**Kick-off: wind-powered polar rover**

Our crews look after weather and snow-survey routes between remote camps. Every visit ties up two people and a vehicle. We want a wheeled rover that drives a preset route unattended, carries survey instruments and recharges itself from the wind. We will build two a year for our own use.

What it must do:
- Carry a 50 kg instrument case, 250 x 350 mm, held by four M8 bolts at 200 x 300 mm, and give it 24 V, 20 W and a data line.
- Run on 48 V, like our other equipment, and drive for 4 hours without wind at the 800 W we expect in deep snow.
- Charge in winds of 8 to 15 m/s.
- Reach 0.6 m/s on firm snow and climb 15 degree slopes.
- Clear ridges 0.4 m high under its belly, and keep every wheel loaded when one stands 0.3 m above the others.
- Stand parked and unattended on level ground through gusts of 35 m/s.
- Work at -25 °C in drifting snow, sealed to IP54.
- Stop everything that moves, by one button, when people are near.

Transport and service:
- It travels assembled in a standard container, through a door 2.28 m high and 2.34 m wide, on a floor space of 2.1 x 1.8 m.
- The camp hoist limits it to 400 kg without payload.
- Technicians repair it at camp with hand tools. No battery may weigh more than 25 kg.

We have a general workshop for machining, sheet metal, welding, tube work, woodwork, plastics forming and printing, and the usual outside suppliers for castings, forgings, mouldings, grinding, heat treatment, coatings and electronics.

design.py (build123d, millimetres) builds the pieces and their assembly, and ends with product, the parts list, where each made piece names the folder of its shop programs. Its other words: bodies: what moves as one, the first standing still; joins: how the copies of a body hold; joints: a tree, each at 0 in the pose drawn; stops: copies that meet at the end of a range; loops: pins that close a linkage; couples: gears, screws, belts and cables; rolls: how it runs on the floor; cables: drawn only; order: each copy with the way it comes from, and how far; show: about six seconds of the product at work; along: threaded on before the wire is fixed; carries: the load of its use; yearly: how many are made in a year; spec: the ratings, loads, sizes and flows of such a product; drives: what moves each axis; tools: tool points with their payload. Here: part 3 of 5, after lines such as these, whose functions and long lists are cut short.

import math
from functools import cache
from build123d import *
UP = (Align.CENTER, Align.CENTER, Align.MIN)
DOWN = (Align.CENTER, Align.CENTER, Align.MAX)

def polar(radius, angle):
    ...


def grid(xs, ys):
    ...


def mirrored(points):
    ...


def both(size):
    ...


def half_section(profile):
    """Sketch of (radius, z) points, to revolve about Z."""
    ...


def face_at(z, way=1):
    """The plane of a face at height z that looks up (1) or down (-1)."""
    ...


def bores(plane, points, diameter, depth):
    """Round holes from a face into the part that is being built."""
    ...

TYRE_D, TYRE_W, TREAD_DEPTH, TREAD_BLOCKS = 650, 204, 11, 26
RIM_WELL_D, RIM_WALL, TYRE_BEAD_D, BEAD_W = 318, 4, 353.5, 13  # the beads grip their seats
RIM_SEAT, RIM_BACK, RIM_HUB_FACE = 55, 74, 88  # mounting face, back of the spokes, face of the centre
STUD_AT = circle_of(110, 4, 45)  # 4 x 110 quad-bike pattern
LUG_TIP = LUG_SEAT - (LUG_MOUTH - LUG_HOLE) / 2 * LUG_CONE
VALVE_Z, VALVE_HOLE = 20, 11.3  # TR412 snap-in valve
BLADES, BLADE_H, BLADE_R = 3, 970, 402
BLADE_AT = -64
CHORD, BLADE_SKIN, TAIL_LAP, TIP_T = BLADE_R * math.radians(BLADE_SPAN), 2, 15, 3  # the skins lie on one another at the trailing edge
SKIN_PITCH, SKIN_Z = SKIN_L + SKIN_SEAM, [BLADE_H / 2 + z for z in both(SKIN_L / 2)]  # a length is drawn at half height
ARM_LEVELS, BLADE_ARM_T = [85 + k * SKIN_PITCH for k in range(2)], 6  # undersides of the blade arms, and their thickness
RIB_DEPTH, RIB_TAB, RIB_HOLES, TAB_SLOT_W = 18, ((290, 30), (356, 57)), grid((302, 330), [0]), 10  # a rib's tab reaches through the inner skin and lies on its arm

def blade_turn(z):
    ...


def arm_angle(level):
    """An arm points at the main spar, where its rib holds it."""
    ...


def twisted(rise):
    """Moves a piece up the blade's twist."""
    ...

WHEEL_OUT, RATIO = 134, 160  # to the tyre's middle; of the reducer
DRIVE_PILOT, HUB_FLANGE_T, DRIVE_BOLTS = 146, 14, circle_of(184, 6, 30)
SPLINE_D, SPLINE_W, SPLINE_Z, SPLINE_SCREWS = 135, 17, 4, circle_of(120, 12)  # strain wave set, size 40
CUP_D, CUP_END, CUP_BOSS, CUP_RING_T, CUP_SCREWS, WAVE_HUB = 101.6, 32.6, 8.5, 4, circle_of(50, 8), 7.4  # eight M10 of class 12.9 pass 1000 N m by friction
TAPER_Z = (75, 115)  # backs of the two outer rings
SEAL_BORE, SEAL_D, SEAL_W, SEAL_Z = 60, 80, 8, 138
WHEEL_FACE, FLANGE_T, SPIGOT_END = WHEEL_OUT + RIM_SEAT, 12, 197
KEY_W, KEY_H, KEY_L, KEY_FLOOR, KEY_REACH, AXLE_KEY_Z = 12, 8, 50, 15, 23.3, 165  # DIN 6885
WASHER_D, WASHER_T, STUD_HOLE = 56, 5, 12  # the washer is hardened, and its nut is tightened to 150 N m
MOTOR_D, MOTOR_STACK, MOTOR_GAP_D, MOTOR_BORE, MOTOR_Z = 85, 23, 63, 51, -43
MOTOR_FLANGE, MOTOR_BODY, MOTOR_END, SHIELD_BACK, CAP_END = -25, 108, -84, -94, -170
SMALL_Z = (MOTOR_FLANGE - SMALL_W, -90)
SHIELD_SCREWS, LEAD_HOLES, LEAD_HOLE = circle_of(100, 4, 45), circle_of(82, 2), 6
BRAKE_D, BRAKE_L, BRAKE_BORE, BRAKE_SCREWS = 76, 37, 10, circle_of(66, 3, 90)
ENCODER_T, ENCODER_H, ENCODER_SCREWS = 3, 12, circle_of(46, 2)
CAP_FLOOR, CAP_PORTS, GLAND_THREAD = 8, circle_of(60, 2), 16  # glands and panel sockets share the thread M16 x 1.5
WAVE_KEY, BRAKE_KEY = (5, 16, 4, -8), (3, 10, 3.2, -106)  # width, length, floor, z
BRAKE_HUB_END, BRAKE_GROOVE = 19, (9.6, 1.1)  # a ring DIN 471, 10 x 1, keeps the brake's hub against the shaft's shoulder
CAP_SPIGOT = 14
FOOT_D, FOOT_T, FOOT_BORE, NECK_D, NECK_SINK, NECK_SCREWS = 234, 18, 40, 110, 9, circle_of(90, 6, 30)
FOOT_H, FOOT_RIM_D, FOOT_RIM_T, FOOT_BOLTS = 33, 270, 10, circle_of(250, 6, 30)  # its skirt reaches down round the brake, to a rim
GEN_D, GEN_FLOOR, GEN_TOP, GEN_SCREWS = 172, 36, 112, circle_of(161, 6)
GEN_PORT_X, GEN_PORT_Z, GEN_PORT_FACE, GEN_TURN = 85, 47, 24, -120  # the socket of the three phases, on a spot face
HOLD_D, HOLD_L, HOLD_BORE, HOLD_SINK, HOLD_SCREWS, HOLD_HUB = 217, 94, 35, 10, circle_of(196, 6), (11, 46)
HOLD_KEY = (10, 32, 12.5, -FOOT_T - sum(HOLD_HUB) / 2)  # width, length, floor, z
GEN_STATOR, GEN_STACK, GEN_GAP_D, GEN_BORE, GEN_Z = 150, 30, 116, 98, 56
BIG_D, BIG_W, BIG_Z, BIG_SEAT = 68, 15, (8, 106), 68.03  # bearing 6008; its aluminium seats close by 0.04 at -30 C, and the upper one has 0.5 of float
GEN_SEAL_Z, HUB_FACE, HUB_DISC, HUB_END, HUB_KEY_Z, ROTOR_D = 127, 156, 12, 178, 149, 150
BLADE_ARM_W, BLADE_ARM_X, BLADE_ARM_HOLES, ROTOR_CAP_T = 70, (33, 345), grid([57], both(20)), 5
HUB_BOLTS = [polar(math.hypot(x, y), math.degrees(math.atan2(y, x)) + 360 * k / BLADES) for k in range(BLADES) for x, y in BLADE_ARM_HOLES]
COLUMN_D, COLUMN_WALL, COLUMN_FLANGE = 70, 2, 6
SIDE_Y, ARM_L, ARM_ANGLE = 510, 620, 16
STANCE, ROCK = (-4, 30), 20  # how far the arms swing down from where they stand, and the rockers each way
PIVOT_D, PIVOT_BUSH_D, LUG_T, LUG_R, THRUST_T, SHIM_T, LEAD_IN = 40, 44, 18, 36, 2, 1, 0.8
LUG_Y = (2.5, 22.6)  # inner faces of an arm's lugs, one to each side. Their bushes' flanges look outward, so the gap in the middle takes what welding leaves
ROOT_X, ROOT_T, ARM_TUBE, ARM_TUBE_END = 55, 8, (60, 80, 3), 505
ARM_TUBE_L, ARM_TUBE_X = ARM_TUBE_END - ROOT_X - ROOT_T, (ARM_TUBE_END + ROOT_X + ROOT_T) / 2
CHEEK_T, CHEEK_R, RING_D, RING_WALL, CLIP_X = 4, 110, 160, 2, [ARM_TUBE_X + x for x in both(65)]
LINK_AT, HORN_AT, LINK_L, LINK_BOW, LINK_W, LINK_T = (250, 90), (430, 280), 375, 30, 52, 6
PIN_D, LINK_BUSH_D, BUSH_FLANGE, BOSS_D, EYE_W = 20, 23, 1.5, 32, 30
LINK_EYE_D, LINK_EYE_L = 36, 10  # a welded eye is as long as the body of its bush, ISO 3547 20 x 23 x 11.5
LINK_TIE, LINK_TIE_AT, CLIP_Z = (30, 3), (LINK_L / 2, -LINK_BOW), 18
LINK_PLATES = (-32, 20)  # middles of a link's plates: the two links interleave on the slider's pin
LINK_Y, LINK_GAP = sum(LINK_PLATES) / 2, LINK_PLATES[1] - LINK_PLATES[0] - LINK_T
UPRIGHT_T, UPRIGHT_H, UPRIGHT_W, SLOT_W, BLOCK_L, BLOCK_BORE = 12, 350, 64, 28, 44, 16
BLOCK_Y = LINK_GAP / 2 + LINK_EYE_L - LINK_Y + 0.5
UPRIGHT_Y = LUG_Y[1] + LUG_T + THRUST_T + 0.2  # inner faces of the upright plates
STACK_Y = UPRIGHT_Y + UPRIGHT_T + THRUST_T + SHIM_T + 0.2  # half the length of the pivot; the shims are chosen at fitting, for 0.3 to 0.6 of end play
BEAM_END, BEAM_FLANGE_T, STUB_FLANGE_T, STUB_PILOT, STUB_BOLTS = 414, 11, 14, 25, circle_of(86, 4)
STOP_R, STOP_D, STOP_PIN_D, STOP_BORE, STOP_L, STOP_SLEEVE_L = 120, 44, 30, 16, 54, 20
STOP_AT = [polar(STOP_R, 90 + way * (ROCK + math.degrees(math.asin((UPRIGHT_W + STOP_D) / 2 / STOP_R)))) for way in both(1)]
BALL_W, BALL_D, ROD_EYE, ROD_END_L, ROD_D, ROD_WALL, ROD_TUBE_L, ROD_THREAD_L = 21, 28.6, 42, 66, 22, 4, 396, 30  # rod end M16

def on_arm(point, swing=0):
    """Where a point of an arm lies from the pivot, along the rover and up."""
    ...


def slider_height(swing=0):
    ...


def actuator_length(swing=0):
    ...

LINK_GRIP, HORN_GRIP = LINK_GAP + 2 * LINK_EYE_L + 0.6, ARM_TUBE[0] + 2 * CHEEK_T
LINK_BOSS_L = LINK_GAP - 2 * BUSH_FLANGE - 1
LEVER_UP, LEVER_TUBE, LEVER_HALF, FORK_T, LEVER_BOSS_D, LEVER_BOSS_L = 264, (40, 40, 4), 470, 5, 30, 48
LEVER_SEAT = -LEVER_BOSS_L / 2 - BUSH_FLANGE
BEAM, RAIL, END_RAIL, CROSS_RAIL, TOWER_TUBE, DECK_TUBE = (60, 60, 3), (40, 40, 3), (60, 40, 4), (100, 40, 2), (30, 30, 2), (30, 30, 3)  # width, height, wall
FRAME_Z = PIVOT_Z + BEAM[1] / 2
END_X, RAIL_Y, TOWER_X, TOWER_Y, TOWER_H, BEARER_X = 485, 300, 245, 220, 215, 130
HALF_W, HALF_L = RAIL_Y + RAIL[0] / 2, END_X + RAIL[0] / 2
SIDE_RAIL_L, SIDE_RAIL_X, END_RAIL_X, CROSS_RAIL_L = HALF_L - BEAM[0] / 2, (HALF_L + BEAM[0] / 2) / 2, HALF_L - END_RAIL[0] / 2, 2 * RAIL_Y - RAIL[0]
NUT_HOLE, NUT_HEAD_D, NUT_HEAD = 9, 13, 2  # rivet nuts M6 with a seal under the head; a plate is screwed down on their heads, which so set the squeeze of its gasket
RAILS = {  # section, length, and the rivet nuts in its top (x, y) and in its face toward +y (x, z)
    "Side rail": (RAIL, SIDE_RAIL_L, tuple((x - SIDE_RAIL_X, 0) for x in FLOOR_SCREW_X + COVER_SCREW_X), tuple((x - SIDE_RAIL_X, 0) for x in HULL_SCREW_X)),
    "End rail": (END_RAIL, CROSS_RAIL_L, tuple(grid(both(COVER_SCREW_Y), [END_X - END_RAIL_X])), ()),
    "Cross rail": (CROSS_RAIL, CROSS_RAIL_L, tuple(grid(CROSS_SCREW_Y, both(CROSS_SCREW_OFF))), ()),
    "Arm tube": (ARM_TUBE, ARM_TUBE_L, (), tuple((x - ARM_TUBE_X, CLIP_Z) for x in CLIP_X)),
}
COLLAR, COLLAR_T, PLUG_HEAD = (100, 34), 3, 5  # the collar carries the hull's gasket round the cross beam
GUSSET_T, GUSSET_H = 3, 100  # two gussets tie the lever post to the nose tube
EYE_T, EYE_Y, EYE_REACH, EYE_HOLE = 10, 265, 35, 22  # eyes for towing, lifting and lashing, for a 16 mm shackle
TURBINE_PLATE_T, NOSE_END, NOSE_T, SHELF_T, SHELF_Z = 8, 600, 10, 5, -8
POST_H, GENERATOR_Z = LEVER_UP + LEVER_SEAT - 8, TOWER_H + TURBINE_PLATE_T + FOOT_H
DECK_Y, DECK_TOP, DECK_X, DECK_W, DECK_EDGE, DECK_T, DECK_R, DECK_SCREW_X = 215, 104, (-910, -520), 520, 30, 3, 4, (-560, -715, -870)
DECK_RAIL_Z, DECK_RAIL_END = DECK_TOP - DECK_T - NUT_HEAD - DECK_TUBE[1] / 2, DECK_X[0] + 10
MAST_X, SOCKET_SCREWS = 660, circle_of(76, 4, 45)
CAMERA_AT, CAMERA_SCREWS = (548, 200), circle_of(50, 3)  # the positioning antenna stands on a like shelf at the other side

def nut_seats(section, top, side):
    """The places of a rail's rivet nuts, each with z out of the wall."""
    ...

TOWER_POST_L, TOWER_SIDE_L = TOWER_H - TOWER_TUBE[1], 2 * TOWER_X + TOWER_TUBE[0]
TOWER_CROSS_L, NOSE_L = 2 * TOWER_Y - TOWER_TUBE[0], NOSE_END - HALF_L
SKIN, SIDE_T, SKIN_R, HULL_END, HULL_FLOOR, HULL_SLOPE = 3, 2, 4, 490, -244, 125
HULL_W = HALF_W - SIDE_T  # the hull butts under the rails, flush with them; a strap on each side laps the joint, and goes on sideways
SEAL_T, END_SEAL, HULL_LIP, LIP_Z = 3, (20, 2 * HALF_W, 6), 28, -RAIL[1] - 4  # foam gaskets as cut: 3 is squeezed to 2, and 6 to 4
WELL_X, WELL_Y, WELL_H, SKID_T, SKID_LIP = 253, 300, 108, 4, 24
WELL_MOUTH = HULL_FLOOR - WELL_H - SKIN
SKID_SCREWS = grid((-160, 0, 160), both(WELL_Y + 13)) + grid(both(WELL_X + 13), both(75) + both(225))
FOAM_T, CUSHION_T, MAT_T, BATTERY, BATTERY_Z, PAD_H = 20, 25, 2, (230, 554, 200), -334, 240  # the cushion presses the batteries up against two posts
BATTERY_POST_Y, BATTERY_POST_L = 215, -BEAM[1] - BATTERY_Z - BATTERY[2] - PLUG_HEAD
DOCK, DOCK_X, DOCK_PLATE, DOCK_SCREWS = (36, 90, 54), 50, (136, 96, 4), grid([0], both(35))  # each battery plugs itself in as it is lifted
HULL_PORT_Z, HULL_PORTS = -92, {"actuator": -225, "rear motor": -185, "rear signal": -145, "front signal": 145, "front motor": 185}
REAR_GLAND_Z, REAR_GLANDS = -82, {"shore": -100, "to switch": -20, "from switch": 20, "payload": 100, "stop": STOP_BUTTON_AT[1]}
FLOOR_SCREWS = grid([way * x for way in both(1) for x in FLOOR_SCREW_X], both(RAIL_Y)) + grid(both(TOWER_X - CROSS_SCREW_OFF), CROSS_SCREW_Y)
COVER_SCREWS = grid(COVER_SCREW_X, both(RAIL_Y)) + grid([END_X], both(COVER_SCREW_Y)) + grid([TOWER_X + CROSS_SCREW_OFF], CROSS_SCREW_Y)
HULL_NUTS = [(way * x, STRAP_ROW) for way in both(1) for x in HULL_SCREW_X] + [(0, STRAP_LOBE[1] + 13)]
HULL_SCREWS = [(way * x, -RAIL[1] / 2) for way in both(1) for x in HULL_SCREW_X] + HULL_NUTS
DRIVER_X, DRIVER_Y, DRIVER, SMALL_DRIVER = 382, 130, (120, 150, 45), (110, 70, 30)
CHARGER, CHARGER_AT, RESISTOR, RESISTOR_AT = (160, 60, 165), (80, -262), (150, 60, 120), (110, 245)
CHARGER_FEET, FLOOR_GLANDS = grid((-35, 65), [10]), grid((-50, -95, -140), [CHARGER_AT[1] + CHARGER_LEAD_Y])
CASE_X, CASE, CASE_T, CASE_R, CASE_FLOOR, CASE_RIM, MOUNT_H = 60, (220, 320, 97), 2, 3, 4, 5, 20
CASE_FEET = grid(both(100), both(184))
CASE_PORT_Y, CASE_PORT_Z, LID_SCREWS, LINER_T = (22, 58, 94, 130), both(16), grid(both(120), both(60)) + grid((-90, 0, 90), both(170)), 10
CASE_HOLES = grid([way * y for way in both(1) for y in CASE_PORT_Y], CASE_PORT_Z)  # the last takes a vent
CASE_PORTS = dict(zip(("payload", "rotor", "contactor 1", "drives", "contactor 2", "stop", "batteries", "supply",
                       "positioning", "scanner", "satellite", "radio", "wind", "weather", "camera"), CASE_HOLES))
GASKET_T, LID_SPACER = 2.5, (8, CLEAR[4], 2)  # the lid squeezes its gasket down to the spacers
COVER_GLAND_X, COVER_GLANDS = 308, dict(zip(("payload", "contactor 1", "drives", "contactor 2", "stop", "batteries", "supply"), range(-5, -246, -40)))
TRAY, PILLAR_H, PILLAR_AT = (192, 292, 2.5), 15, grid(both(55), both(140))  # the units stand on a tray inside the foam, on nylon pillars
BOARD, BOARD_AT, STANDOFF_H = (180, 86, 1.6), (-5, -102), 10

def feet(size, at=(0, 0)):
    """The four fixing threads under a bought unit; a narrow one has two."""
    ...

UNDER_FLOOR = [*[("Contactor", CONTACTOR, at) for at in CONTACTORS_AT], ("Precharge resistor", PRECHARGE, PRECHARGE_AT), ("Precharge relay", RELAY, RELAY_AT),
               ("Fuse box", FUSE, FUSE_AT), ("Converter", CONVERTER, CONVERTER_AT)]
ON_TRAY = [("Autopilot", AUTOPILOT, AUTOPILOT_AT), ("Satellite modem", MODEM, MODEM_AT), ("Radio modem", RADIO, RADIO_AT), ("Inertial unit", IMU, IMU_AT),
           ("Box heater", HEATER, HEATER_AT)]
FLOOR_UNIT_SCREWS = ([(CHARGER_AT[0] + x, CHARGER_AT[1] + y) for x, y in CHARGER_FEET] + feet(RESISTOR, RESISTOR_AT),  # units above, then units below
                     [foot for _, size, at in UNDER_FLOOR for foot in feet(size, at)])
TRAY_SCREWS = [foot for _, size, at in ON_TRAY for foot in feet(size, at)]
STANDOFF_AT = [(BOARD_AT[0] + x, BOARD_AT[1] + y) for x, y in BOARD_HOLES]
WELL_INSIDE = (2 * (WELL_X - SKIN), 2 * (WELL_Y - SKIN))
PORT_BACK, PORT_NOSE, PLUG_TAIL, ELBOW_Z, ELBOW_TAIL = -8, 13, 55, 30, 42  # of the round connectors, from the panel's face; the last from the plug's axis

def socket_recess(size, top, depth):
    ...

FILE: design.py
@cache
def make_vent():
    with BuildPart() as vent:
        revolve(half_section([(4, -8), (GLAND_THREAD / 2, -8), (GLAND_THREAD / 2, 0), (9, 0), (9, 8, 1), (0, 8), (0, 5), (4, 5)]), Axis.Z)
        extrude(socket_recess(19, 0, 0), 3.5)
        bores(face_at(5), [(0, 0)], 8, 5)
    return vent.part


@cache
def make_panel_socket(nose):
    with BuildPart() as socket:
        revolve(half_section([(0, PORT_BACK), (GLAND_THREAD / 2, PORT_BACK, 0.5), (GLAND_THREAD / 2, 1), (nose / 2, 1), (nose / 2, PORT_NOSE, 0.5), (5.5, PORT_NOSE), (5.5, 5),
                              (0, 5)]), Axis.Z)
        extrude(socket_recess(19, 0, 0), 3)
        with Locations((6, 0, PORT_NOSE)):
            Box(2, 2, 6, align=DOWN, mode=Mode.SUBTRACT)  # keyway
    return socket.part


@cache
def make_plug(nose, top):
    """A straight plug with its coupling nut, or a short one: a cap."""
    neck = [(9, 20), (9, top - 8), (7, top - 6), (7, top, 1)] if top > 20 else []
    with BuildPart() as plug:
        revolve(half_section([(0, 6), (5.4, 6), (5.4, PORT_NOSE), (nose / 2, PORT_NOSE), (nose / 2, 4), (10.5, 4, 0.5), (10.5, 20, 1), *neck, (0, top)]), Axis.Z)
    return plug.part


@cache
def make_elbow(nose):
    """An angled plug; its cable leaves along x."""
    with BuildPart() as plug:
        add(make_plug(nose, 20))
        with Locations((0, 0, 20)):
            Cylinder(9.5, ELBOW_Z - 10, align=UP)
        with Locations(Plane.YZ), Locations((0, ELBOW_Z)):
            Cylinder(9, ELBOW_TAIL - 7, align=UP)
            Cylinder(7, ELBOW_TAIL, align=UP)
    return plug.part


# ---------------------------------------------------------------- Assembly
AT, BENCHES, BODIES, JOINS = {}, {}, {"frame": []}, []
JOINTS, LOOPS, COUPLES, STOPS, DRIVES, WHEELS = [], [], [], [], [], []
PORTS, PANELS = {}, []  # the bench and place of each panel socket by name, and the faces that wait for their plugs
PORT_KINDS = {**dict.fromkeys(("supply", "shore", "generator", "motor", "actuator", "rotor"), "Power"), **dict.fromkeys(("positioning", "satellite", "radio"), "Coax")}
SIDES = {"right": -1, "left": 1}
SPOKE_ANGLES = {"right front": 16, "right rear": 24, "left front": 0, "left rear": 0}
BODY, FLIP, UPRIGHT = Pos(0, 0, FRAME_Z), Rot(180, 0, 0), Rot(0, -90, 0)


def numbers(vector):
    return [round(value, 4) + 0.0 for value in vector]


def facing(origin, way, x_dir=(1, 0, 0)):
    return Location(Plane(origin, x_dir, way))


def pattern(base, points):
    return [Location(base) * Pos(x, y) for x, y in points]


def across(y, thickness=0, x=0, z=0):
    """Stands a flat piece upright, with its middle at y."""
    return Pos(x, y + thickness / 2, z) * Rot(90, 0, 0)


def outward(way, y, x=0, z=0):
    """An upright piece whose z looks to one side."""
    return facing((x, way * y, z), (0, way, 0), (-way, 0, 0))


class Bench:
    """A sub-assembly in a frame of its own. It places the copies, and notes how each is joined and the way it goes in."""

    def __init__(self, name, frame, body):
        self.name, self.frame, self.body, self.steps, self.nuts = name, frame, body, [], []
        BENCHES[name] = self

    def point(self, *xyz):
        return numbers((self.frame * Pos(*xyz)).position)

    def way(self, *xyz):
        return numbers((self.frame * Pos(*xyz)).position - self.frame.position)

    def place(self, piece, at, body=None, **joins):
        AT.setdefault(piece, []).append(self.frame * at)
        copy = f"{piece}-{len(AT[piece])}"
        BODIES.setdefault(body or self.body, []).append(copy)
        JOINS.extend([copy, other, kind] for kind, others in joins.items() for other in ([others] if isinstance(others, str) else others))
        return copy

    def step(self, copies, *moves):
        ways = [self.way(*move) for move in moves]
        way_in = {"from": numbers(Vector(ways[0]).normalized()), "travel": round(math.hypot(*ways[0]), 1)} if len(ways) == 1 else {"path": ways} if ways else {}
        self.steps.append({"put": copies, **way_in})

    def fit(self, piece, at, *moves, **joins):
        copy = self.place(piece, at, **joins)
        self.step([copy], *moves)
        return copy

    def fit_all(self, piece, places, travel, *moves, **joins):
        """Copies, of one piece or of one for each place, that lie parallel and come in along their own z, as screws do."""
        copies = [self.place(name, at, **joins) for name, at in zip([piece] * len(places) if isinstance(piece, str) else piece, places)]
        self.step(copies, (places[0] * Pos(0, 0, travel)).position - places[0].position, *moves)
        return copies

    def screw(self, kind, d, length, base, points=((0, 0),)):
        return self.fit_all(f"{kind} M{d}x{length}", pattern(base, points), length + 5)

    def unit(self, parts, at, *moves):
        """The parts of one bought unit, each on its own body."""
        copies = [self.place(piece, at, body) for piece, body in parts.items()]
        self.step(copies, *moves)
        return copies

    def glands(self, base, points, wall, pieces="Cable gland"):
        self.fit_all(pieces, pattern(base, points), 15)
        if wall:
            self.fit_all("Gland nut", [at * Pos(0, 0, -wall) * FLIP for at in pattern(base, points)], 8)

    def ports(self, name, base, points, wall, end, way_in=(12,)):
        """Panel sockets at named points of a face. A plug, elbow or cap is screwed on each at last."""
        kinds, places = [PORT_KINDS.get(key.split()[-1], "Signal") for key in points], pattern(base, points.values())
        self.glands(base, points.values(), wall, [kind + " socket" for kind in kinds])
        PORTS.update({f"{name} {key}".strip(): (self, at) for key, at in zip(points, places)})
        PANELS.append((self, ["Socket cap" if end == "cap" else f"{kind} {end}" for kind in kinds], places, way_in))

    def rail(self, piece, at, *moves, **joins):
        """A tube whose rivet nuts are set later, once it is welded and coated."""
        section, _, top, side = RAILS[piece]
        copy = self.fit(piece, at, *moves, **joins)
        self.nuts += [(copy, [at * seat for seat in seats]) for seats in nut_seats(section, top, side) if seats]
        return copy

    def set_nuts(self):
        for wall, seats in self.nuts:
            self.fit_all("Rivet nut", seats, 22, crimp=wall)

    def group(self, name, at=Location(), body=None):
        return Bench(f"{self.name} {name}".strip(), self.frame * at, body or self.body)

    def mount(self, group, *moves):
        self.steps.append({"group": group.name, "steps": group.steps})
        self.step(["@" + group.name], *moves)

    def joint(self, name, on, at, axis, type="hinge", **more):
        JOINTS.append({"name": name, "type": type, "on": on, "moves": name, "at": self.point(*at), "axis": numbers(Vector(self.way(*axis)).normalized()), **more})

def weld_frame(rover):
    """Gives the stop pins' sleeves, by side. The beam's flanges are welded first, bolted to a jig that holds them parallel."""
    beam, sleeves = rover.fit("Cross beam", Pos(0, 0, -BEAM[1] / 2) * Rot(0, 0, 90)), {}
    for sy in both(1):
        end = outward(sy, BEAM_END, z=-BEAM[1] / 2)
        flange = rover.fit("Beam flange", end, (0, 20 * sy, 0), weld=beam)
        sleeves[sy] = rover.fit_all("Stop pin", pattern(end, STOP_AT), 20, weld=flange)
    rover.fit("Dock plate", Pos(0, 0, -BEAM[1] - DOCK_PLATE[2]), (0, 0, -20), weld=beam)
    rails, ends, posts, plugs, middle = {}, {}, {}, [], -RAIL[1] / 2
    for sx, sy in grid(both(1), both(1)):
        rails[sx, sy] = rover.rail("Side rail", Pos(sx * SIDE_RAIL_X, sy * RAIL_Y, middle) * Rot(0, 0, 90 - 90 * sy), (0, 0, 60), weld=beam)
        plugs.append(("Rail plug", rails[sx, sy], (sx * HALF_L, sy * RAIL_Y, middle), (sx, 0, 0)))
    for sx in both(1):
        pair = [rails[sx, sy] for sy in both(1)]
        ends[sx] = rover.rail("End rail", Pos(sx * END_RAIL_X, 0, middle) * Rot(0, 0, -90 * sx), (0, 0, 60), weld=pair)
        cross = rover.rail("Cross rail", Pos(sx * TOWER_X, 0, middle) * Rot(0, 0, 90), (0, 0, 60), weld=pair)
        for sy in both(1):
            posts[sx, sy] = rover.fit("Tower post", Pos(sx * TOWER_X, sy * TOWER_Y, 0) * UPRIGHT, (0, 0, 20), weld=cross)
            rover.fit("Tow eye", Rot(0, 0, 90 - 90 * sx) * across(sy * EYE_Y, EYE_T, HALF_L, middle), (20 * sx, 0, 0), weld=ends[sx])
    top = TOWER_H - TOWER_TUBE[1] / 2
    sides = [rover.fit("Tower side", Pos(-TOWER_SIDE_L / 2, sy * TOWER_Y, top), (0, 0, 40), weld=[posts[sx, sy] for sx in both(1)]) for sy in both(1)]
    plugs += [("Tower plug", side, (sx * TOWER_SIDE_L / 2, sy * TOWER_Y, top), (sx, 0, 0)) for side, sy in zip(sides, both(1)) for sx in both(1)]
    bearers = [rover.fit("Tower bearer", Pos(x, -TOWER_CROSS_L / 2, top) * Rot(0, 0, 90), (0, 0, 40), weld=sides) for x in both(BEARER_X) + both(TOWER_X)]
    rover.fit("Turbine plate", Pos(0, 0, TOWER_H), (0, 0, 20), weld=bearers[:2])
    post = rover.fit("Lever post", Pos(END_X, 0, 0) * UPRIGHT, (0, 0, 20), weld=ends[1])
    rover.fit("Lever pin", Pos(END_X, 0, LEVER_UP), (0, 0, 20), weld=post)
    nose = rover.fit("Nose tube", Pos(HALF_L, 0, middle), (20, 0, 0), weld=ends[1])
    plugs.append(("Rail plug", nose, (NOSE_END, 0, middle), (1, 0, 0)))
    rover.fit("Nose plate", Pos(MAST_X, 0, -RAIL[1] - NOSE_T), (0, 0, -20), weld=nose)
    for sy in both(1):
        rover.fit("Post gusset", across(sy * (RAIL[0] + GUSSET_T) / 2, GUSSET_T, HALF_L), (0, 20 * sy, 0), weld=[post, nose])
    for sy in both(1):
        rover.fit("Camera shelf", Pos(CAMERA_AT[0], sy * CAMERA_AT[1], SHELF_Z - SHELF_T), (20, 0, 0), weld=ends[1])
        foot = (0, sy * BATTERY_POST_Y, -BEAM[1] - BATTERY_POST_L)
        plugs.append(("Tower plug", rover.fit("Battery post", Pos(*foot) * UPRIGHT, (0, 0, -20), weld=beam), foot, (0, 0, -1)))
        rover.fit("Beam collar", across(sy * (HALF_W - COLLAR_T / 2), COLLAR_T, z=-RAIL[1]), (0, 0, -30), weld=beam)
        post = rover.fit("Deck post", facing((-END_X, sy * DECK_Y, 0), (0, 1, 0), (0, 0, 1)), (0, 0, 20), weld=ends[-1])
        rail = rover.fit("Deck rail", facing((DECK_RAIL_END, sy * DECK_Y, DECK_RAIL_Z), (0, -1, 0)), (-40, 0, 0), weld=post)
        rover.nuts.append((rail, pattern(face_at(DECK_RAIL_Z + DECK_TUBE[1] / 2), grid(DECK_SCREW_X, [sy * DECK_Y]))))
        plugs.append(("Deck plug", rail, (DECK_RAIL_END, sy * DECK_Y, DECK_RAIL_Z), (-1, 0, 0)))
    rover.set_nuts()
    for piece, tube, at, way in plugs:
        rover.fit_all(piece, [facing(at, way, (0, 1, 0))], 18, press=tube)
    for sy in both(1):
        tip = outward(sy, BEAM_END + STOP_L - STOP_SLEEVE_L, z=-BEAM[1] / 2)
        sleeves[sy] = [rover.fit("Stop sleeve", at, (0, 25 * sy, 0), glue=pin) for at, pin in zip(pattern(tip, STOP_AT), sleeves[sy])]
        rover.fit("Cover gasket", Rot(0, 0, 90 - 90 * sy), (0, 0, 5), glue=ends[sy])
        dock = Rot(0, 0, 90 - 90 * sy) * Pos(DOCK_X, 0, -BEAM[1])
        rover.fit("Battery dock", dock * Pos(0, 0, -DOCK_PLATE[2]) * FLIP, (0, 0, -20))
        rover.screw("Button screw", 6, 16, dock, DOCK_SCREWS)
    rover.fit("Floor gasket", Location(), (0, 0, 90), (0, 2 * HALF_W + 140, 0), glue=list(rails.values()))
    return sleeves


def fit_generator(rover):
    unit = rover.group("generator", Pos(0, 0, GENERATOR_Z))
    housing = unit.fit("Generator housing", Rot(0, 0, GEN_TURN))
    unit.ports("", Rot(0, 0, GEN_TURN) * Location(Plane.YZ.offset(GEN_PORT_X)), {"generator": (0, GEN_PORT_Z)}, 0, "plug")
    bearing = {"Generator bearing outer ring": "frame", "Generator bearing inner ring": "turbine"}
    lower = unit.unit(bearing, Pos(0, 0, BIG_Z[0]), (0, 0, GEN_TOP))
    stator = unit.unit({"Generator stack": "frame", "Generator winding": "frame"}, Pos(0, 0, GEN_Z), (0, 0, GEN_TOP))
    turned = Rot(0, 0, BLADE_AT + arm_angle(ARM_LEVELS[0]))
    rotor = unit.group("rotor", turned, "turbine")
    shaft = rotor.fit("Generator shaft", Location(), press=lower[1])
    carrier = rotor.fit("Magnet carrier", Location(), (0, 0, 170), press=shaft)  # warmed and shrunk on
    rotor.fit("Generator magnets", Pos(0, 0, GEN_Z), (0, 0, 170), glue=carrier)
    unit.mount(rotor, (0, 0, 190))  # pressed in while the neck is open, so that a sleeve backs the bearing's inner ring
    unit.fit("Generator foot", Location(), (0, 0, -80))
    unit.screw("Cap screw", 8, 25, face_at(NECK_SINK - FOOT_T, -1), NECK_SCREWS)
    upper = unit.unit(bearing, Pos(0, 0, BIG_Z[1]), (0, 0, 110))
    cover = unit.fit("Generator cover", Location(), (0, 0, 110))
    JOINS.extend([[stator[0], housing, "glue"], [upper[1], shaft, "press"]])
    unit.screw("Cap screw", 5, 20, face_at(GEN_TOP + 8), GEN_SCREWS)
    unit.fit("Shaft seal", Pos(0, 0, GEN_SEAL_Z), (0, 0, 90), press=cover)
    rotor.steps = unit.steps
    rotor.fit("Key 12x8x50", Pos(KEY_FLOOR, 0, HUB_KEY_Z), (6, 0, 0), (0, 0, 90))
    rotor.fit("Rotor hub", Location(), (0, 0, 95))
    rotor.fit("Axle washer", Pos(0, 0, HUB_END), (0, 0, 40))
    rotor.fit("Lock nut M20", Pos(0, 0, HUB_END + WASHER_T), (0, 0, 35))
    rotor.fit("Key 10x8x32", Pos(HOLD_KEY[2], 0, HOLD_KEY[3]), (10, 0, 0))
    rover.mount(unit, (0, 0, 80))
    unit.steps, under = rover.steps, Location(face_at(-FOOT_T, -1))
    unit.screw("Cap screw", 8, 20, face_at(FOOT_RIM_T - FOOT_H), FOOT_BOLTS)
    brake = [unit.place("Rotor brake body", under), unit.place("Rotor brake disc", turned * under, "turbine")]
    unit.step(brake, (0, 0, -60), (0, -480, 0))
    unit.fit("Rotor brake circlip", turned * under * Pos(0, 0, HOLD_HUB[1] + 0.05), (0, 0, -60), (0, -480, 0), body="turbine", snap=shaft)
    unit.fit("Rotor brake cap", under * Pos(0, 0, HOLD_L) * FLIP, (0, 0, -20), (0, -480, 0), press=brake[0])
    unit.step([unit.place("Cap screw M8x100", at) for at in pattern(under * Pos(0, 0, HOLD_L - HOLD_SINK), HOLD_SCREWS)], (0, 0, -115), (-450, 0, 0), (0, 0, 300))
    unit.joint("turbine", "frame", (0, 0, HUB_FACE), (0, 0, 1), holds_by=brake)


def build_blade(turbine, name, turn):
    """Spars and ribs are welded in a jig that sets the twist, and coated; then the skins and tips are bonded on."""
    blade, angles = turbine.group(name, turn), [arm_angle(level) for level in ARM_LEVELS]
    spars = [blade.fit("Main spar", Location())]
    ribs = [blade.fit("Blade rib", Pos(0, 0, level + BLADE_ARM_T) * Rot(0, 0, angle), (*polar(-50, angle), 0), weld=spars[0]) for level, angle in zip(ARM_LEVELS, angles)]
    for piece, way in (("Nose spar", -112), ("Tail spar", 109)):
        spars.append(blade.fit(piece, Location(), (*polar(30, sum(angles) / 2 + way), 0), weld=ribs))
    rises, inner = both(SKIN_PITCH / 2), []
    for z in rises:
        inner.append(blade.fit("Inner skin", twisted(z), (*polar(-90, blade_turn(BLADE_H / 2 + z)), 0), glue=spars))
    outer = [blade.fit("Outer skin", twisted(z), (*polar(90, blade_turn(BLADE_H / 2 + z)), 0), glue=[*spars, skin]) for z, skin in zip(rises, inner)]
    for z, seat, way, *skins in zip((0, BLADE_H - TIP_T), (TIP_T, BLADE_H - TIP_T), both(20), inner, outer):
        blade.fit("Blade tip", Pos(0, 0, z) * Rot(0, 0, blade_turn(seat)), (0, 0, way), glue=skins)
    return blade


def fit_turbine(rover):
    turbine = rover.group("turbine", Pos(0, 0, GENERATOR_Z + HUB_FACE - ARM_LEVELS[0]) * Rot(0, 0, BLADE_AT), "turbine")
    turbine.steps = rover.steps
    turns = [Rot(0, 0, 360 * k / BLADES) for k in range(BLADES)]
    lower, upper = (Pos(0, 0, level) * Rot(0, 0, arm_angle(level)) for level in ARM_LEVELS)
    turbine.fit_all("Blade arm", [turn * lower for turn in turns], 60)
    column = turbine.group("column")
    tube = column.fit("Column tube", lower * Pos(0, 0, BLADE_ARM_T + COLUMN_FLANGE))
    column.fit("Column flange", lower * Pos(0, 0, BLADE_ARM_T), (0, 0, -20), weld=tube)
    column.fit("Column flange", upper * Pos(0, 0, -COLUMN_FLANGE), (0, 0, 20), weld=tube)
    turbine.mount(column, (0, 0, 60))
    for at in pattern(lower * Pos(0, 0, BLADE_ARM_T + COLUMN_FLANGE), HUB_BOLTS):
        turbine.fit("Cap screw M8x25", at, (0, 0, 60), (at.position.X, at.position.Y, 0))
    turbine.fit_all("Blade arm", [turn * upper for turn in turns], 20)
    turbine.fit("Rotor cap", upper * Pos(0, 0, BLADE_ARM_T), (0, 0, 70))
    turbine.screw("Cap screw", 8, 30, upper * Pos(0, 0, BLADE_ARM_T + ROTOR_CAP_T), HUB_BOLTS)
    for at in pattern(upper * Pos(0, 0, -COLUMN_FLANGE) * FLIP, HUB_BOLTS):
        turbine.fit("Lock nut M8", at, (0, 0, -30), (at.position.X, at.position.Y, 0))
    for k, turn in enumerate(turns):
        out = 360 * k / BLADES + 10
        turbine.mount(build_blade(turbine, f"blade {k + 1}", turn), (*polar(12, out), 0), (0, 0, 40), (*polar(80, out), 0))
        for arm in (lower, upper):
            turbine.screw("Cap screw", 8, 25, turn * arm * Pos(0, 0, 2 * BLADE_ARM_T), RIB_HOLES)
            turbine.fit_all("Lock nut M8", pattern(turn * arm * FLIP, RIB_HOLES), 20)


def fit_floor(rover):
    floor = rover.group("floor", Pos(0, 0, NUT_HEAD))
    floor.steps = rover.steps
    floor.fit("Floor plate", Location(), (0, 0, 90), (0, 2 * HALF_W + 140, 0))
    floor.screw("Button screw", 6, 16, face_at(SKIN), FLOOR_SCREWS)
    for piece, _, at in UNDER_FLOOR:
        floor.fit(piece, Pos(*at) * FLIP, (0, 0, -80))
    floor.fit_all("Sealing screw M4x10", pattern(face_at(SKIN), FLOOR_UNIT_SCREWS[1]), 100)
    floor.fit_all("Rubber mount", pattern(Pos(CASE_X, 0, SKIN), CASE_FEET), 25)  # bedded on sealant
    floor.fit_all("Lock nut M6", pattern(Pos(CASE_X, 0, 0) * FLIP, CASE_FEET), 20)
    floor.glands(face_at(SKIN), FLOOR_GLANDS, SKIN)
    for piece, at, sy in (("Charge controller", CHARGER_AT, -1), ("Dump resistor", RESISTOR_AT, 1)):
        floor.fit(piece, Pos(*at, SKIN), (0, 0, 10), (0, 70 * sy, 0), (0, 0, 200))
    floor.fit_all("Sealing screw M4x10", [Pos(x, y) * FLIP for x, y in FLOOR_UNIT_SCREWS[0]], 15)


def fit_control_box(rover):
    """Fifteen plugs and four screws free it; it then slides back out of the tower, and is lifted out in front of the deck."""
    seat = Pos(CASE_X, 0, NUT_HEAD + SKIN + MOUNT_H)
    box = rover.group("control box", seat)
    floor = box.fit("Box floor", Location())
    middle, top = CASE_FLOOR + CASE[2] / 2, CASE_FLOOR + CASE[2]
    walls = [box.fit("Box wall", Pos(0, 0, middle) * Rot(90 * sy, 0, 0), (0, 0, 20), weld=floor) for sy in both(1)]
    JOINS.append([*walls, "weld"])
    box.fit("Box rim", Pos(0, 0, top), (0, 0, 20), weld=walls)
    front = facing((CASE[0] / 2, 0, middle), (1, 0, 0), (0, 1, 0))
    box.ports("box", front, CASE_PORTS, CASE_T, "plug", (95, (0, 0, 120)))
    box.glands(front, CASE_HOLES[-1:], CASE_T, "Box vent")
    for sx, piece in zip(both(1), ("Box back liner", "Box front liner")):
        box.fit(piece, facing((sx * (CASE[0] / 2 - CASE_T), 0, middle), (-sx, 0, 0), (0, -sx, 0)), (-sx * 15, 0, 0), (0, 0, 140), glue=walls)
    for sy, wall in zip(both(1), walls):
        box.fit("Box side liner", outward(-sy, CASE_T - CASE[1] / 2, z=middle), (0, 0, 140), glue=wall)
    box.fit("Box floor liner", Pos(0, 0, CASE_FLOOR), (0, 0, 140), glue=floor)
    tray = box.group("tray", Pos(0, 0, CASE_FLOOR + PILLAR_H))
    tray.fit("Box tray", Location())
    tray.fit_all("Tray pillar", pattern(face_at(0, -1), PILLAR_AT), 10)
    tray.screw("Button screw", 4, 10, face_at(TRAY[2]), PILLAR_AT)
    for piece, _, at in ON_TRAY:
        tray.fit(piece, Pos(*at, TRAY[2]), (0, 0, 60))
    tray.screw("Button screw", 4, 10, face_at(0, -1), mirrored(TRAY_SCREWS))
    tray.fit_all("Standoff", pattern(face_at(TRAY[2]), STANDOFF_AT), 20)
    tray.screw("Button screw", 3, 6, face_at(0, -1), mirrored(STANDOFF_AT))
    tray.fit("Management board", Pos(*BOARD_AT, TRAY[2] + STANDOFF_H), (0, 0, 60))
    tray.screw("Button screw", 3, 6, face_at(TRAY[2] + STANDOFF_H + BOARD[2]), STANDOFF_AT)
    box.mount(tray, (0, 0, 110))
    box.screw("Sealing screw", 4, 10, face_at(0, -1), PILLAR_AT)
    box.fit("Box gasket", Pos(0, 0, top + CASE_RIM), (0, 0, 20))
    box.fit_all("Lid spacer", pattern(face_at(top + CASE_RIM), LID_SCREWS), 10)
    lid = box.group("lid", Pos(0, 0, top + CASE_RIM + LID_SPACER[2]))
    plate = lid.fit("Box lid", Location())
    lid.fit("Box lid liner", Pos(0, 0, -LINER_T), (0, 0, -20), glue=plate)
    box.mount(lid, (0, 0, 20))
    box.screw("Button screw", 4, 10, face_at(top + CASE_RIM + LID_SPACER[2] + SKIN), LID_SCREWS)
    rover.mount(box, (0, 0, 3), (-450, 0, 0), (0, 0, 130), (-700, 0, 0))
    rover.screw("Button screw", 6, 10, seat * Pos(0, 0, CASE_FLOOR), CASE_FEET)


def fit_covers(rover):
    """They close the hull last. Each is plugged up while it stands on edge beside its opening; the cables' loops then hang in the hull's end."""
    for piece, turn in (("Front cover", Pos(0, 0, NUT_HEAD)), ("Rear cover", Pos(0, 0, NUT_HEAD) * Rot(0, 0, 180))):
        cover = rover.group(piece.lower(), turn)
        cover.fit(piece, Location())
        for y in both(DRIVER_Y):
            cover.fit("Wheel driver", Pos(DRIVER_X, y, 0) * FLIP * Rot(0, 0, 180 * (y < 0)), (0, 0, -20))
            cover.screw("Sealing screw", 4, 10, face_at(SKIN), feet(DRIVER, (DRIVER_X, y)))
        if piece == "Front cover":
            cover.glands(face_at(SKIN), grid([COVER_GLAND_X], COVER_GLANDS.values()), SKIN)
        else:
            cover.fit("Actuator driver", Pos(DRIVER_X, 0, 0) * FLIP, (0, 0, -20))
            cover.screw("Sealing screw", 4, 10, face_at(SKIN), feet(SMALL_DRIVER, (DRIVER_X, 0)))
        rover.mount(cover, (0, 0, TOWER_H + 5), cover.way(-10, 0, 0), (0, 0, 140))
        rover.screw("Button screw", 6, 16, turn * Pos(0, 0, SKIN), COVER_SCREWS)


def fit_hull(rover):
    hull = rover.group("hull")
    belly = hull.fit("Hull belly", Location())
    walls = [hull.fit("Well wall", Pos(0, 0, HULL_FLOOR - WELL_H / 2) * Rot(90 * sy, 0, 0), (0, 0, -20), weld=belly) for sy in both(1)]
    JOINS.append([*walls, "weld"])
    flange = hull.fit("Well flange", Pos(0, 0, WELL_MOUTH), (0, 0, -20), weld=walls)
    sides = [hull.fit("Hull side", across(sy * (HULL_W + SIDE_T / 2), SIDE_T), (0, 20 * sy, 0), weld=belly) for sy in both(1)]
    for sy, side in zip(both(1), sides):
        hull.fit_all("Rivet nut", pattern(outward(sy, HALF_W), HULL_NUTS), 22, crimp=side)
    hull.fit_all("Rivet nut", [Pos(x, y, WELL_MOUTH) * FLIP for x, y in SKID_SCREWS], 22, crimp=flange)
    hull.fit("Well gasket", Pos(0, 0, WELL_MOUTH - SEAL_T), (0, 0, -10), glue=flange)
    middle = WELL_MOUTH + PAD_H / 2
    for way, wall in zip(both(1), walls):
        hull.fit("Battery end pad", facing((way * WELL_INSIDE[0] / 2, 0, middle), (-way, 0, 0), (0, -way, 0)), (0, 0, 320), glue=walls)
        hull.fit("Battery side pad", outward(-way, -WELL_INSIDE[1] / 2, z=middle), (0, 0, 320), glue=wall)
        hull.fit("End gasket", Pos(way * (HULL_END - HULL_LIP + END_SEAL[0] / 2), 0, LIP_Z), (0, 0, 50), glue=belly)
    for name, sy in SIDES.items():
        hull.ports(name, facing((0, sy * HALF_W, HULL_PORT_Z), (0, sy, 0), (0, 0, 1)), {key: (0, sy * x) for key, x in HULL_PORTS.items()}, SIDE_T, "elbow")
    hull.glands(facing((-HULL_END, 0, REAR_GLAND_Z), (-1, 0, 0), (0, 1, 0)), grid(REAR_GLANDS.values(), [0]), SKIN)
    rover.mount(hull, (0, 0, -140))
    for name, sy in SIDES.items():
        strap = rover.group(name + " strap", outward(sy, HALF_W + NUT_HEAD))
        plate = strap.fit("Hull strap", Location())
        strap.fit("Side gasket", Pos(0, 0, -SEAL_T), (0, 0, -10), glue=plate)
        rover.mount(strap, (0, 20 * sy, 0), (0, 0, -110))
        rover.screw("Button screw", 6, 16, outward(sy, HALF_W + NUT_HEAD + SKIN), HULL_SCREWS)


def fit_batteries(rover):
    """They go in and out from below on the skid plate, on a jack, with the rover in its high stance or hung from its eyes. The last 13 mm plug them into their docks."""
    tray, floor = rover.group("battery tray"), WELL_MOUTH - NUT_HEAD
    skid = tray.fit("Skid plate", Pos(0, 0, floor - SKID_T))
    cushion = tray.fit("Battery floor pad", Pos(0, 0, floor), (0, 0, 20), glue=skid)
    tray.fit("Heater mat", Pos(0, 0, BATTERY_Z - MAT_T), (0, 0, 20), glue=cushion)
    packs = [tray.fit("Battery", Rot(0, 0, 90 - 90 * sx) * Pos(BATTERY[0] / 2, 0, BATTERY_Z), (0, 0, 20)) for sx in both(1)]
    tray.fit("Battery lid pad", Pos(0, 0, BATTERY_Z + BATTERY[2]), (0, 0, 20), rests=packs)
    rover.mount(tray, (0, 0, -250))
    rover.fit_all("Button screw M6x16", [Pos(x, y, floor - SKID_T) * FLIP for x, y in SKID_SCREWS], 21)


def weld_arm(side, end, out):
    """out is the way, along the arm's own y, that its wheel lies."""
    arm = side.group(end + " arm", Rot(0, 0, 0 if end == "front" else 180) * Rot(0, ARM_ANGLE, 0), f"{side.name} {end} arm")
    tube = arm.rail("Arm tube", Pos(ARM_TUBE_X, 0, 0) * Rot(0, 0, 90 + 90 * out))
    root = arm.fit("Root plate", facing((ROOT_X, 0, 0), (1, 0, 0), (0, 1, 0)), (-20, 0, 0), weld=tube)
    lugs = [arm.fit("Pivot lug", across(way * (y + LUG_T / 2), LUG_T), (-20, 0, 0), weld=root) for way, y in zip((1, -1), LUG_Y)]
    ring, cheeks, y = across(0, ARM_TUBE[0], ARM_L), {}, (ARM_TUBE[0] + CHEEK_T) / 2
    for way, piece in ((out, "Outer cheek"), (-out, "Inner cheek")):
        cheeks[way] = arm.fit(piece if end == "front" else piece.replace("cheek", "horn cheek"), across(way * y, CHEEK_T), (0, 20 * way, 0), weld=tube)
    arm.fit("Arm ring", ring, (220, 0, 0), weld=list(cheeks.values()))
    pad = arm.fit("Lug pad", Pos(LINK_AT[0], 0, ARM_TUBE[1] / 2), (0, 0, 20), weld=tube)
    lug = arm.fit("Link lug", across(LINK_Y, ROOT_T, *LINK_AT), (0, 0, 20), weld=pad)
    arm.fit("Link boss", across(LINK_Y, LINK_BOSS_L, *LINK_AT), (0, 40, 0), weld=lug)
    for way in both(1) if end == "rear" else ():
        arm.fit("Horn boss", outward(-way, -ARM_TUBE[0] / 2, *HORN_AT), (0, 0, 50), weld=cheeks[way])
    for way, y, lug in zip((1, -1), LUG_Y, lugs):
        arm.fit("Arm bush", outward(-way, -y - LUG_T), (0, 25 * way, 0), press=lug)
    arm.set_nuts()
    for x in CLIP_X:
        foot = facing((x, -out * (ARM_TUBE[0] / 2 + NUT_HEAD), CLIP_Z), (0, -out, 0), (out, 0, 0))
        arm.fit("Cable clip", foot, (0, -30 * out, 0))
        arm.screw("Button screw", 6, 16, foot * Pos(0, 0, 2))
    return arm


def weld_link(side, end, sx):
    x, z = on_arm(LINK_AT)
    slope = math.degrees(math.atan2(slider_height() - z, x))
    link = side.group(end + " link", Pos(0, 0, slider_height()) * Rot(0, 0, 90 - 90 * sx) * Rot(0, slope, 0), f"{side.name} {end} link")
    tie = link.fit("Link tie", across(LINK_Y, LINK_GAP, *LINK_TIE_AT))
    plates = [link.fit("Link plate", across(y, LINK_T), (0, 20 * way, 0), weld=tie) for way, y in zip(both(1), LINK_PLATES)]
    seats = [pattern(facing((0, LINK_Y + way * LINK_GAP / 2, 0), (0, way, 0)), [(0, 0), (LINK_L, 0)]) for way in both(1)]
    eyes = [link.fit_all("Link eye", places, 15, weld=plate) for places, plate in zip(seats, plates)]
    for places, pair in zip(seats, eyes):
        JOINS.extend([bush, eye, "press"] for bush, eye in zip(link.fit_all("Link bush", places, -15), pair))
    return link


def fit_upright(side, piece, way, along_stub):
    upright = side.group(piece.lower(), outward(way, UPRIGHT_Y))
    plate = upright.fit(piece, Location())
    upright.fit("Upright bush", Location(), (0, 0, 20), press=plate)
    side.mount(upright, along_stub)
    return plate


def fit_side(rover, name, sy, sleeves):
    """Builds a side frame on its stub shaft, from the inside out, so that the shaft holds each layer. Gives the two arms."""
    end = outward(sy, BEAM_END + BEAM_FLANGE_T, z=-BEAM[1] / 2)
    rover.fit("Stub shaft", end, (0, 20 * sy, 0))
    rover.screw("Cap screw", 10, 25, end * Pos(0, 0, STUB_FLANGE_T), STUB_BOLTS)
    rocker, slider = name + " rocker", name + " slider"
    side = rover.group(name, Pos(0, sy * SIDE_Y, -BEAM[1] / 2), rocker)
    side.steps, height, along_stub = rover.steps, slider_height(), (0, 160 * sy, 0)
    stack_end = (("Pivot shim", STACK_Y - SHIM_T), ("Thrust washer", STACK_Y - SHIM_T - THRUST_T))
    side.joint(rocker, "frame", (0, 0, 0), (0, 1, 0), range=list(both(ROCK)), holds_by="load")  # it has no catch: the ground under its wheels sets it
    side.joint(slider, rocker, (0, 0, height), (0, 0, 1), "slide", range=[round(slider_height(swing) - height, 1) for swing in STANCE[::-1]])
    for piece, y in stack_end:
        side.fit(piece, outward(-sy, y), along_stub, body="frame")
    inner = fit_upright(side, "Inner upright", -sy, along_stub)
    arms, pair = {}, side.group("arms")
    for end, sx in (("front", 1), ("rear", -1)):
        arms[end] = arm = weld_arm(side, end, sx * sy)
        pair.mount(arm, *[(-100, 0, 0)] * (end == "rear"))
        arm.joint(arm.body, rocker, (0, 0, 0), (0, 1, 0), range=list(STANCE))
    side.mount(pair, along_stub)
    block = side.fit("Slider block", outward(-sy, BLOCK_Y, z=height), (0, 30 * sy, 0), body=slider)
    for end, sx in (("front", 1), ("rear", -1)):
        link = weld_link(side, end, sx)
        side.mount(link, (0, 0, 80))
        link.joint(link.body, slider, (0, 0, 0), (0, 1, 0))
        LOOPS.append({"between": [link.body, arms[end].body], "at": link.point(LINK_L, LINK_Y, 0), "axis": [0, 1, 0]})
        link.steps, link.body, seat = side.steps, arms[end].body, outward(1, LINK_Y - LINK_GAP / 2 - LINK_EYE_L, LINK_L)
        pin = link.fit("Link pin", seat, (0, -LINK_GRIP - 10, 0))
        link.fit("Circlip", seat * Pos(0, 0, LINK_GRIP + 0.05), (0, 12, 0), snap=pin)
    x, z = on_arm(HORN_AT)
    along = Vector(x, 0, height - z).normalized()
    horn = facing((-x, 0, z), along, Vector(0, -sy, 0).cross(along))
    case, rod = name + " actuator", name + " stance"
    actuator = side.group("actuator", horn, case)
    parts = [actuator.place("Actuator body", Location()), actuator.place("Actuator rod", Pos(0, 0, actuator_length()), rod)]
    actuator.step(parts)
    for eye, body, part in zip((0, actuator_length()), (case, rod), parts):
        actuator.fit("Eye bush", across(0, EYE_W, z=eye), (0, EYE_W + 5, 0), body=body, press=part)
    side.mount(actuator, (0, 0, 120))
    side.joint(case, arms["rear"].body, (-x, 0, z), (0, 1, 0))
    side.joint(rod, case, (0, 0, height), along, "slide", range=[round(actuator_length(swing) - actuator_length(), 1) for swing in STANCE])
    LOOPS.append({"between": [rod, slider], "at": side.point(0, 0, height), "axis": [0, 1, 0]})
    DRIVES.append({"joint": rod, "by": parts, "rated": 9000, "peak": 10000, "speed": 5, "brake": True})  # it has no brake, but its screw locks itself
    seat = outward(-sy, -HORN_GRIP / 2, -x, z)
    side.fit_all("Horn pin", [seat], -HORN_GRIP - 5, body=arms["rear"].body)
    side.fit_all("Large washer M8", [seat * Pos(0, 0, HORN_GRIP)], 10, body=arms["rear"].body)
    side.fit_all("Cap screw M8x16", [seat * Pos(0, 0, HORN_GRIP + 2)], 20, body=arms["rear"].body)
    head = side.group("slider", outward(sy, 0, z=height), slider)
    pin = head.fit("Slider pin", Location(), glue=block)
    head.fit("Slider block", Pos(0, 0, BLOCK_Y), (0, 0, 30), press=pin)
    side.mount(head, (0, 110 * sy, 0))
    fit_upright(side, "Outer upright", sy, (0, 60 * sy, 0))
    for piece, y in stack_end[::-1]:
        side.fit(piece, outward(sy, y), (0, 45 * sy, 0), body="frame")
    rover.fit("Axle washer", outward(sy, SIDE_Y + STACK_Y, z=-BEAM[1] / 2), (0, 40 * sy, 0))
    rover.fit("Lock nut M20", outward(sy, SIDE_Y + STACK_Y + WASHER_T, z=-BEAM[1] / 2), (0, 35 * sy, 0))
    STOPS.extend({"joint": rocker, "at": way * ROCK, "between": [inner, sleeves[(way * sy > 0)]]} for way in both(1))
    return arms


def fit_balance(rover):
    lever = rover.group("lever", Pos(END_X, 0, LEVER_UP) * Rot(0, 0, 90), "lever")
    tube = lever.fit("Lever tube", Location())
    boss = lever.fit("Lever boss", Location(), (0, 0, 50), weld=tube)
    for sx, sz in grid(both(1), both(1)):
        lever.fit("Fork plate", facing((sx * SIDE_Y, 0, sz * LEVER_TUBE[1] / 2), (0, 0, sz), (sx, 0, 0)), (0, 0, 20 * sz), weld=tube)
    for sz in both(1):
        lever.fit("Lever bush", Location(face_at(sz * LEVER_BOSS_L / 2, -sz)), (0, 0, 20 * sz), press=boss)
    rover.mount(lever, (0, 0, 60))
    top = Pos(END_X, 0, LEVER_UP + 0.3 - LEVER_SEAT)
    rover.fit("Large washer M8", top, (0, 0, 10))
    rover.screw("Cap screw", 8, 16, top * Pos(0, 0, 2))
    lever.joint("lever", "frame", (0, 0, 0), (0, 0, 1))
    for name, sy in SIDES.items():
        rocker, back, front = name + " rocker", Vector(0, sy * SIDE_Y, UPRIGHT_H - BEAM[1] / 2), Vector(END_X, sy * SIDE_Y, LEVER_UP)
        length, along = (front - back).length, (front - back).normalized()
        rod = rover.group(name + " rod", facing(back, along, Vector(0, 1, 0).cross(along)), name + " rod")
        gap = (length - ROD_TUBE_L) / 2
        rod.fit("Balance rod", Pos(0, 0, gap))
        for sz, at, ball, body in ((-1, FLIP, Pos(back) * Rot(90, 0, 0), rocker), (1, Pos(0, 0, length) * Rot(0, 0, 90), Pos(front), "lever")):
            eye = rod.group("front end" if sz > 0 else "rear end", at)
            eye.step([eye.place("Rod end", Location()), rover.place("Rod end ball", ball, body)])
            eye.fit("Jam nut M16", Pos(0, 0, -gap), (0, 0, -30))
            rod.mount(eye, (0, 0, 25 * sz))
        rover.mount(rod, (-60, 0, 0), (0, 0, 80))
        rod.joint(rod.body, "lever", (0, 0, length), (0, 0, 1), "ball")
        LOOPS.append({"between": [rod.body, rocker], "at": rover.point(*back), "type": "ball"})
        for way in both(1):
            rover.fit("Upright spacer", Pos(back) * outward(way, BALL_W / 2), (0, 0, 50), body=rocker)
            rover.fit("Fork spacer", Pos(front) * Location(face_at(way * BALL_W / 2, way)), (0, 50 * sy, 0), body="lever")
        rover.fit_all("Hex bolt M16x110", [Pos(back) * outward(sy, UPRIGHT_Y + UPRIGHT_T)], 115, body=rocker)
        rover.fit_all("Hex bolt M16x80", [Pos(front) * Pos(0, 0, LEVER_TUBE[1] / 2 + FORK_T)], 85, body="lever")
        rover.fit_all("Lock nut M16", [Pos(front) * Pos(0, 0, -LEVER_TUBE[1] / 2 - FORK_T) * FLIP], 35, body="lever")

def build_motor(drive, rotor, out):
    """Gives the motor's bench, its stator and magnets, and the wave generator. Its sockets lie one above the other, and their elbows point at the pivot."""
    motor = drive.group("motor", Rot(0, 0, 90))
    housing = motor.fit("Motor housing", Location())
    bearing = {"Motor bearing outer ring": motor.body, "Motor bearing inner ring": rotor}
    front = motor.unit(bearing, Pos(0, 0, SMALL_Z[0]), (0, 0, -65))
    seat = Pos(0, 0, MOTOR_Z - MOTOR_STACK)
    stator = motor.unit({"Motor stack": motor.body, "Motor winding": motor.body}, seat, (0, 0, -55))
    spindle = motor.group("spindle", body=rotor)
    shaft = spindle.fit("Motor shaft", Location(), press=front[1])
    magnets = spindle.fit("Motor magnets", seat, (0, 0, -110), glue=shaft)
    motor.mount(spindle, (0, 0, -95))
    rear = motor.unit(bearing, Pos(0, 0, SMALL_Z[1]), (0, 0, -70))
    JOINS.extend([[front[0], housing, "glue"], [stator[0], housing, "glue"], [rear[1], shaft, "press"]])
    motor.fit("End shield", Location(), (0, 0, -70))
    motor.fit("Key 5x5x16", Pos(WAVE_KEY[2], 0, WAVE_KEY[3]), (5, 0, 0), (0, 0, 25), body=rotor)
    wave = motor.fit("Wave generator", Location(), (0, 0, 30), body=rotor)
    motor.fit("Motor shaft washer", Pos(0, 0, SPLINE_Z), (0, 0, 10), body=rotor)
    motor.fit_all("Cap screw M5x12", [Pos(0, 0, SPLINE_Z + 1.6)], 17, body=rotor)
    motor.fit("Key 3x3x10", Pos(BRAKE_KEY[2], 0, BRAKE_KEY[3]), (10, 0, 0), body=rotor)
    tail = Location(face_at(SHIELD_BACK, -1))
    motor.unit({"Brake body": motor.body, "Brake disc": rotor}, tail, (0, 0, -60))
    motor.fit("Brake circlip", tail * Pos(0, 0, BRAKE_HUB_END + 0.05), (0, 0, -40), body=rotor, snap=shaft)
    motor.fit("Encoder plate", tail * Pos(0, 0, BRAKE_L), (0, 0, -25))
    tail *= Pos(0, 0, BRAKE_L + ENCODER_T)
    motor.screw("Cap screw", 4, 50, tail, BRAKE_SCREWS)
    JOINS.append([motor.unit({"Encoder body": motor.body, "Encoder disc": rotor}, tail, (0, 0, -20))[1], shaft, "glue"])
    motor.screw("Button screw", 3, 6, tail * Pos(0, 0, 3), ENCODER_SCREWS)
    motor.fit("Motor cap", Location(), (0, 0, -60))
    motor.screw("Cap screw", 4, 25, face_at(SHIELD_BACK - 5, -1), SHIELD_SCREWS)
    motor.ports(drive.name, facing((0, 0, CAP_END), (0, 0, -1), (0, -out, 0)), {key: (0, -out * x) for key, (x, _) in zip(("signal", "motor"), CAP_PORTS)}, 0, "elbow")
    return motor, [stator[0], magnets], wave


def fit_wheel(rover, arm, name, out):
    wheel, rotor = name + " wheel", name + " rotor"
    drive = Bench(name + " drive", arm.frame * outward(out, ARM_TUBE[0] / 2 + CHEEK_T, ARM_L), arm.body)
    lean = drive.way(1, 0, 0)
    turned = Rot(0, 0, SPOKE_ANGLES[name] - math.degrees(math.atan2(lean[2], abs(lean[0]))))
    housing = drive.fit("Hub housing", Location())
    bearing = {"Taper bearing cup": arm.body, "Taper bearing cone": wheel}
    for z, way in zip(TAPER_Z, both(1)):
        JOINS.append([drive.unit(bearing, Location(face_at(z, way)), (0, 0, 90 * way))[0], housing, "press"])
        if way < 0:
            drive.fit("Cone spacer", Location(), (0, 0, 90), body=wheel)
    drive.fit("Shaft seal", Pos(0, 0, SEAL_Z), (0, 0, 20), press=housing)
    axle = drive.group("axle", turned, wheel)
    axle.fit("Axle", Location())
    cup = axle.fit("Flexspline", Location(), (0, 0, -20))
    axle.fit("Cup ring", Pos(0, 0, CUP_END - CUP_BOSS - CUP_RING_T), (0, 0, -45))
    axle.screw("Cap screw", 10, 25, face_at(CUP_END - CUP_BOSS - CUP_RING_T, -1), CUP_SCREWS)
    drive.mount(axle, (0, 0, -240))
    axle.steps = drive.steps
    axle.fit("Key 12x8x50", Pos(KEY_FLOOR, 0, AXLE_KEY_Z), (6, 0, 0), (0, 0, 90))
    hub = axle.group("flange")
    flange = hub.fit("Wheel flange", Location())
    hub.fit_all("Wheel stud", pattern(face_at(WHEEL_FACE - FLANGE_T), STUD_AT), -45, press=flange)
    axle.mount(hub, (0, 0, 100))
    axle.fit("Axle washer", Pos(0, 0, SPIGOT_END), (0, 0, 40))
    axle.fit("Lock nut M20", Pos(0, 0, SPIGOT_END + WASHER_T), (0, 0, 35))
    drive.fit("Circular spline", Location(), (0, 0, -25))
    motor, parts, wave = build_motor(drive, rotor, out)
    drive.mount(motor, (0, 0, -30))
    drive.screw("Cap screw", 6, 40, face_at(MOTOR_FLANGE, -1), SPLINE_SCREWS)
    rover.mount(drive, drive.way(0, 0, 200))
    drive.steps = axle.steps = rover.steps
    bolts = [drive.place("Cap screw M10x20", at) for at in pattern(face_at(-CHEEK_T, -1), DRIVE_BOLTS)]
    rover.step(bolts, drive.way(0, 0, -210), (450 if "front" in name else -450, 0, 0))
    tyre = axle.group("wheel", Pos(0, 0, WHEEL_OUT))
    rim = tyre.fit("Rim", Location())
    tyre.fit("Tyre valve", facing((0, RIM_WELL_D / 2, VALVE_Z), (0, -1, 0)), (0, 40, 0), snap=rim)
    WHEELS.append([wheel, tyre.fit("Tyre", Location(), (0, 0, TYRE_W), press=rim)])  # levered over the flange, and seated by its air
    axle.mount(tyre, (0, 0, 200))
    axle.fit_all("Lug nut", pattern(face_at(WHEEL_OUT + LUG_TIP), STUD_AT), 30)
    axle.fit("Centre cap", Pos(0, 0, WHEEL_OUT + RIM_HUB_FACE - CAP_SPIGOT), (0, 0, 30), press=rim)
    forward = (0, 0, drive.way(0, 0, 1)[1])
    drive.joint(wheel, arm.body, (0, 0, WHEEL_OUT), forward)
    drive.joint(rotor, arm.body, (0, 0, MOTOR_Z), forward)
    COUPLES.append({"follows": rotor, "drive": wheel, "ratio": -RATIO, "between": [wave, cup], "unit": True})
    DRIVES.append({"joint": wheel, "by": parts, "rated": 250, "peak": 480, "speed": 120, "brake": True})
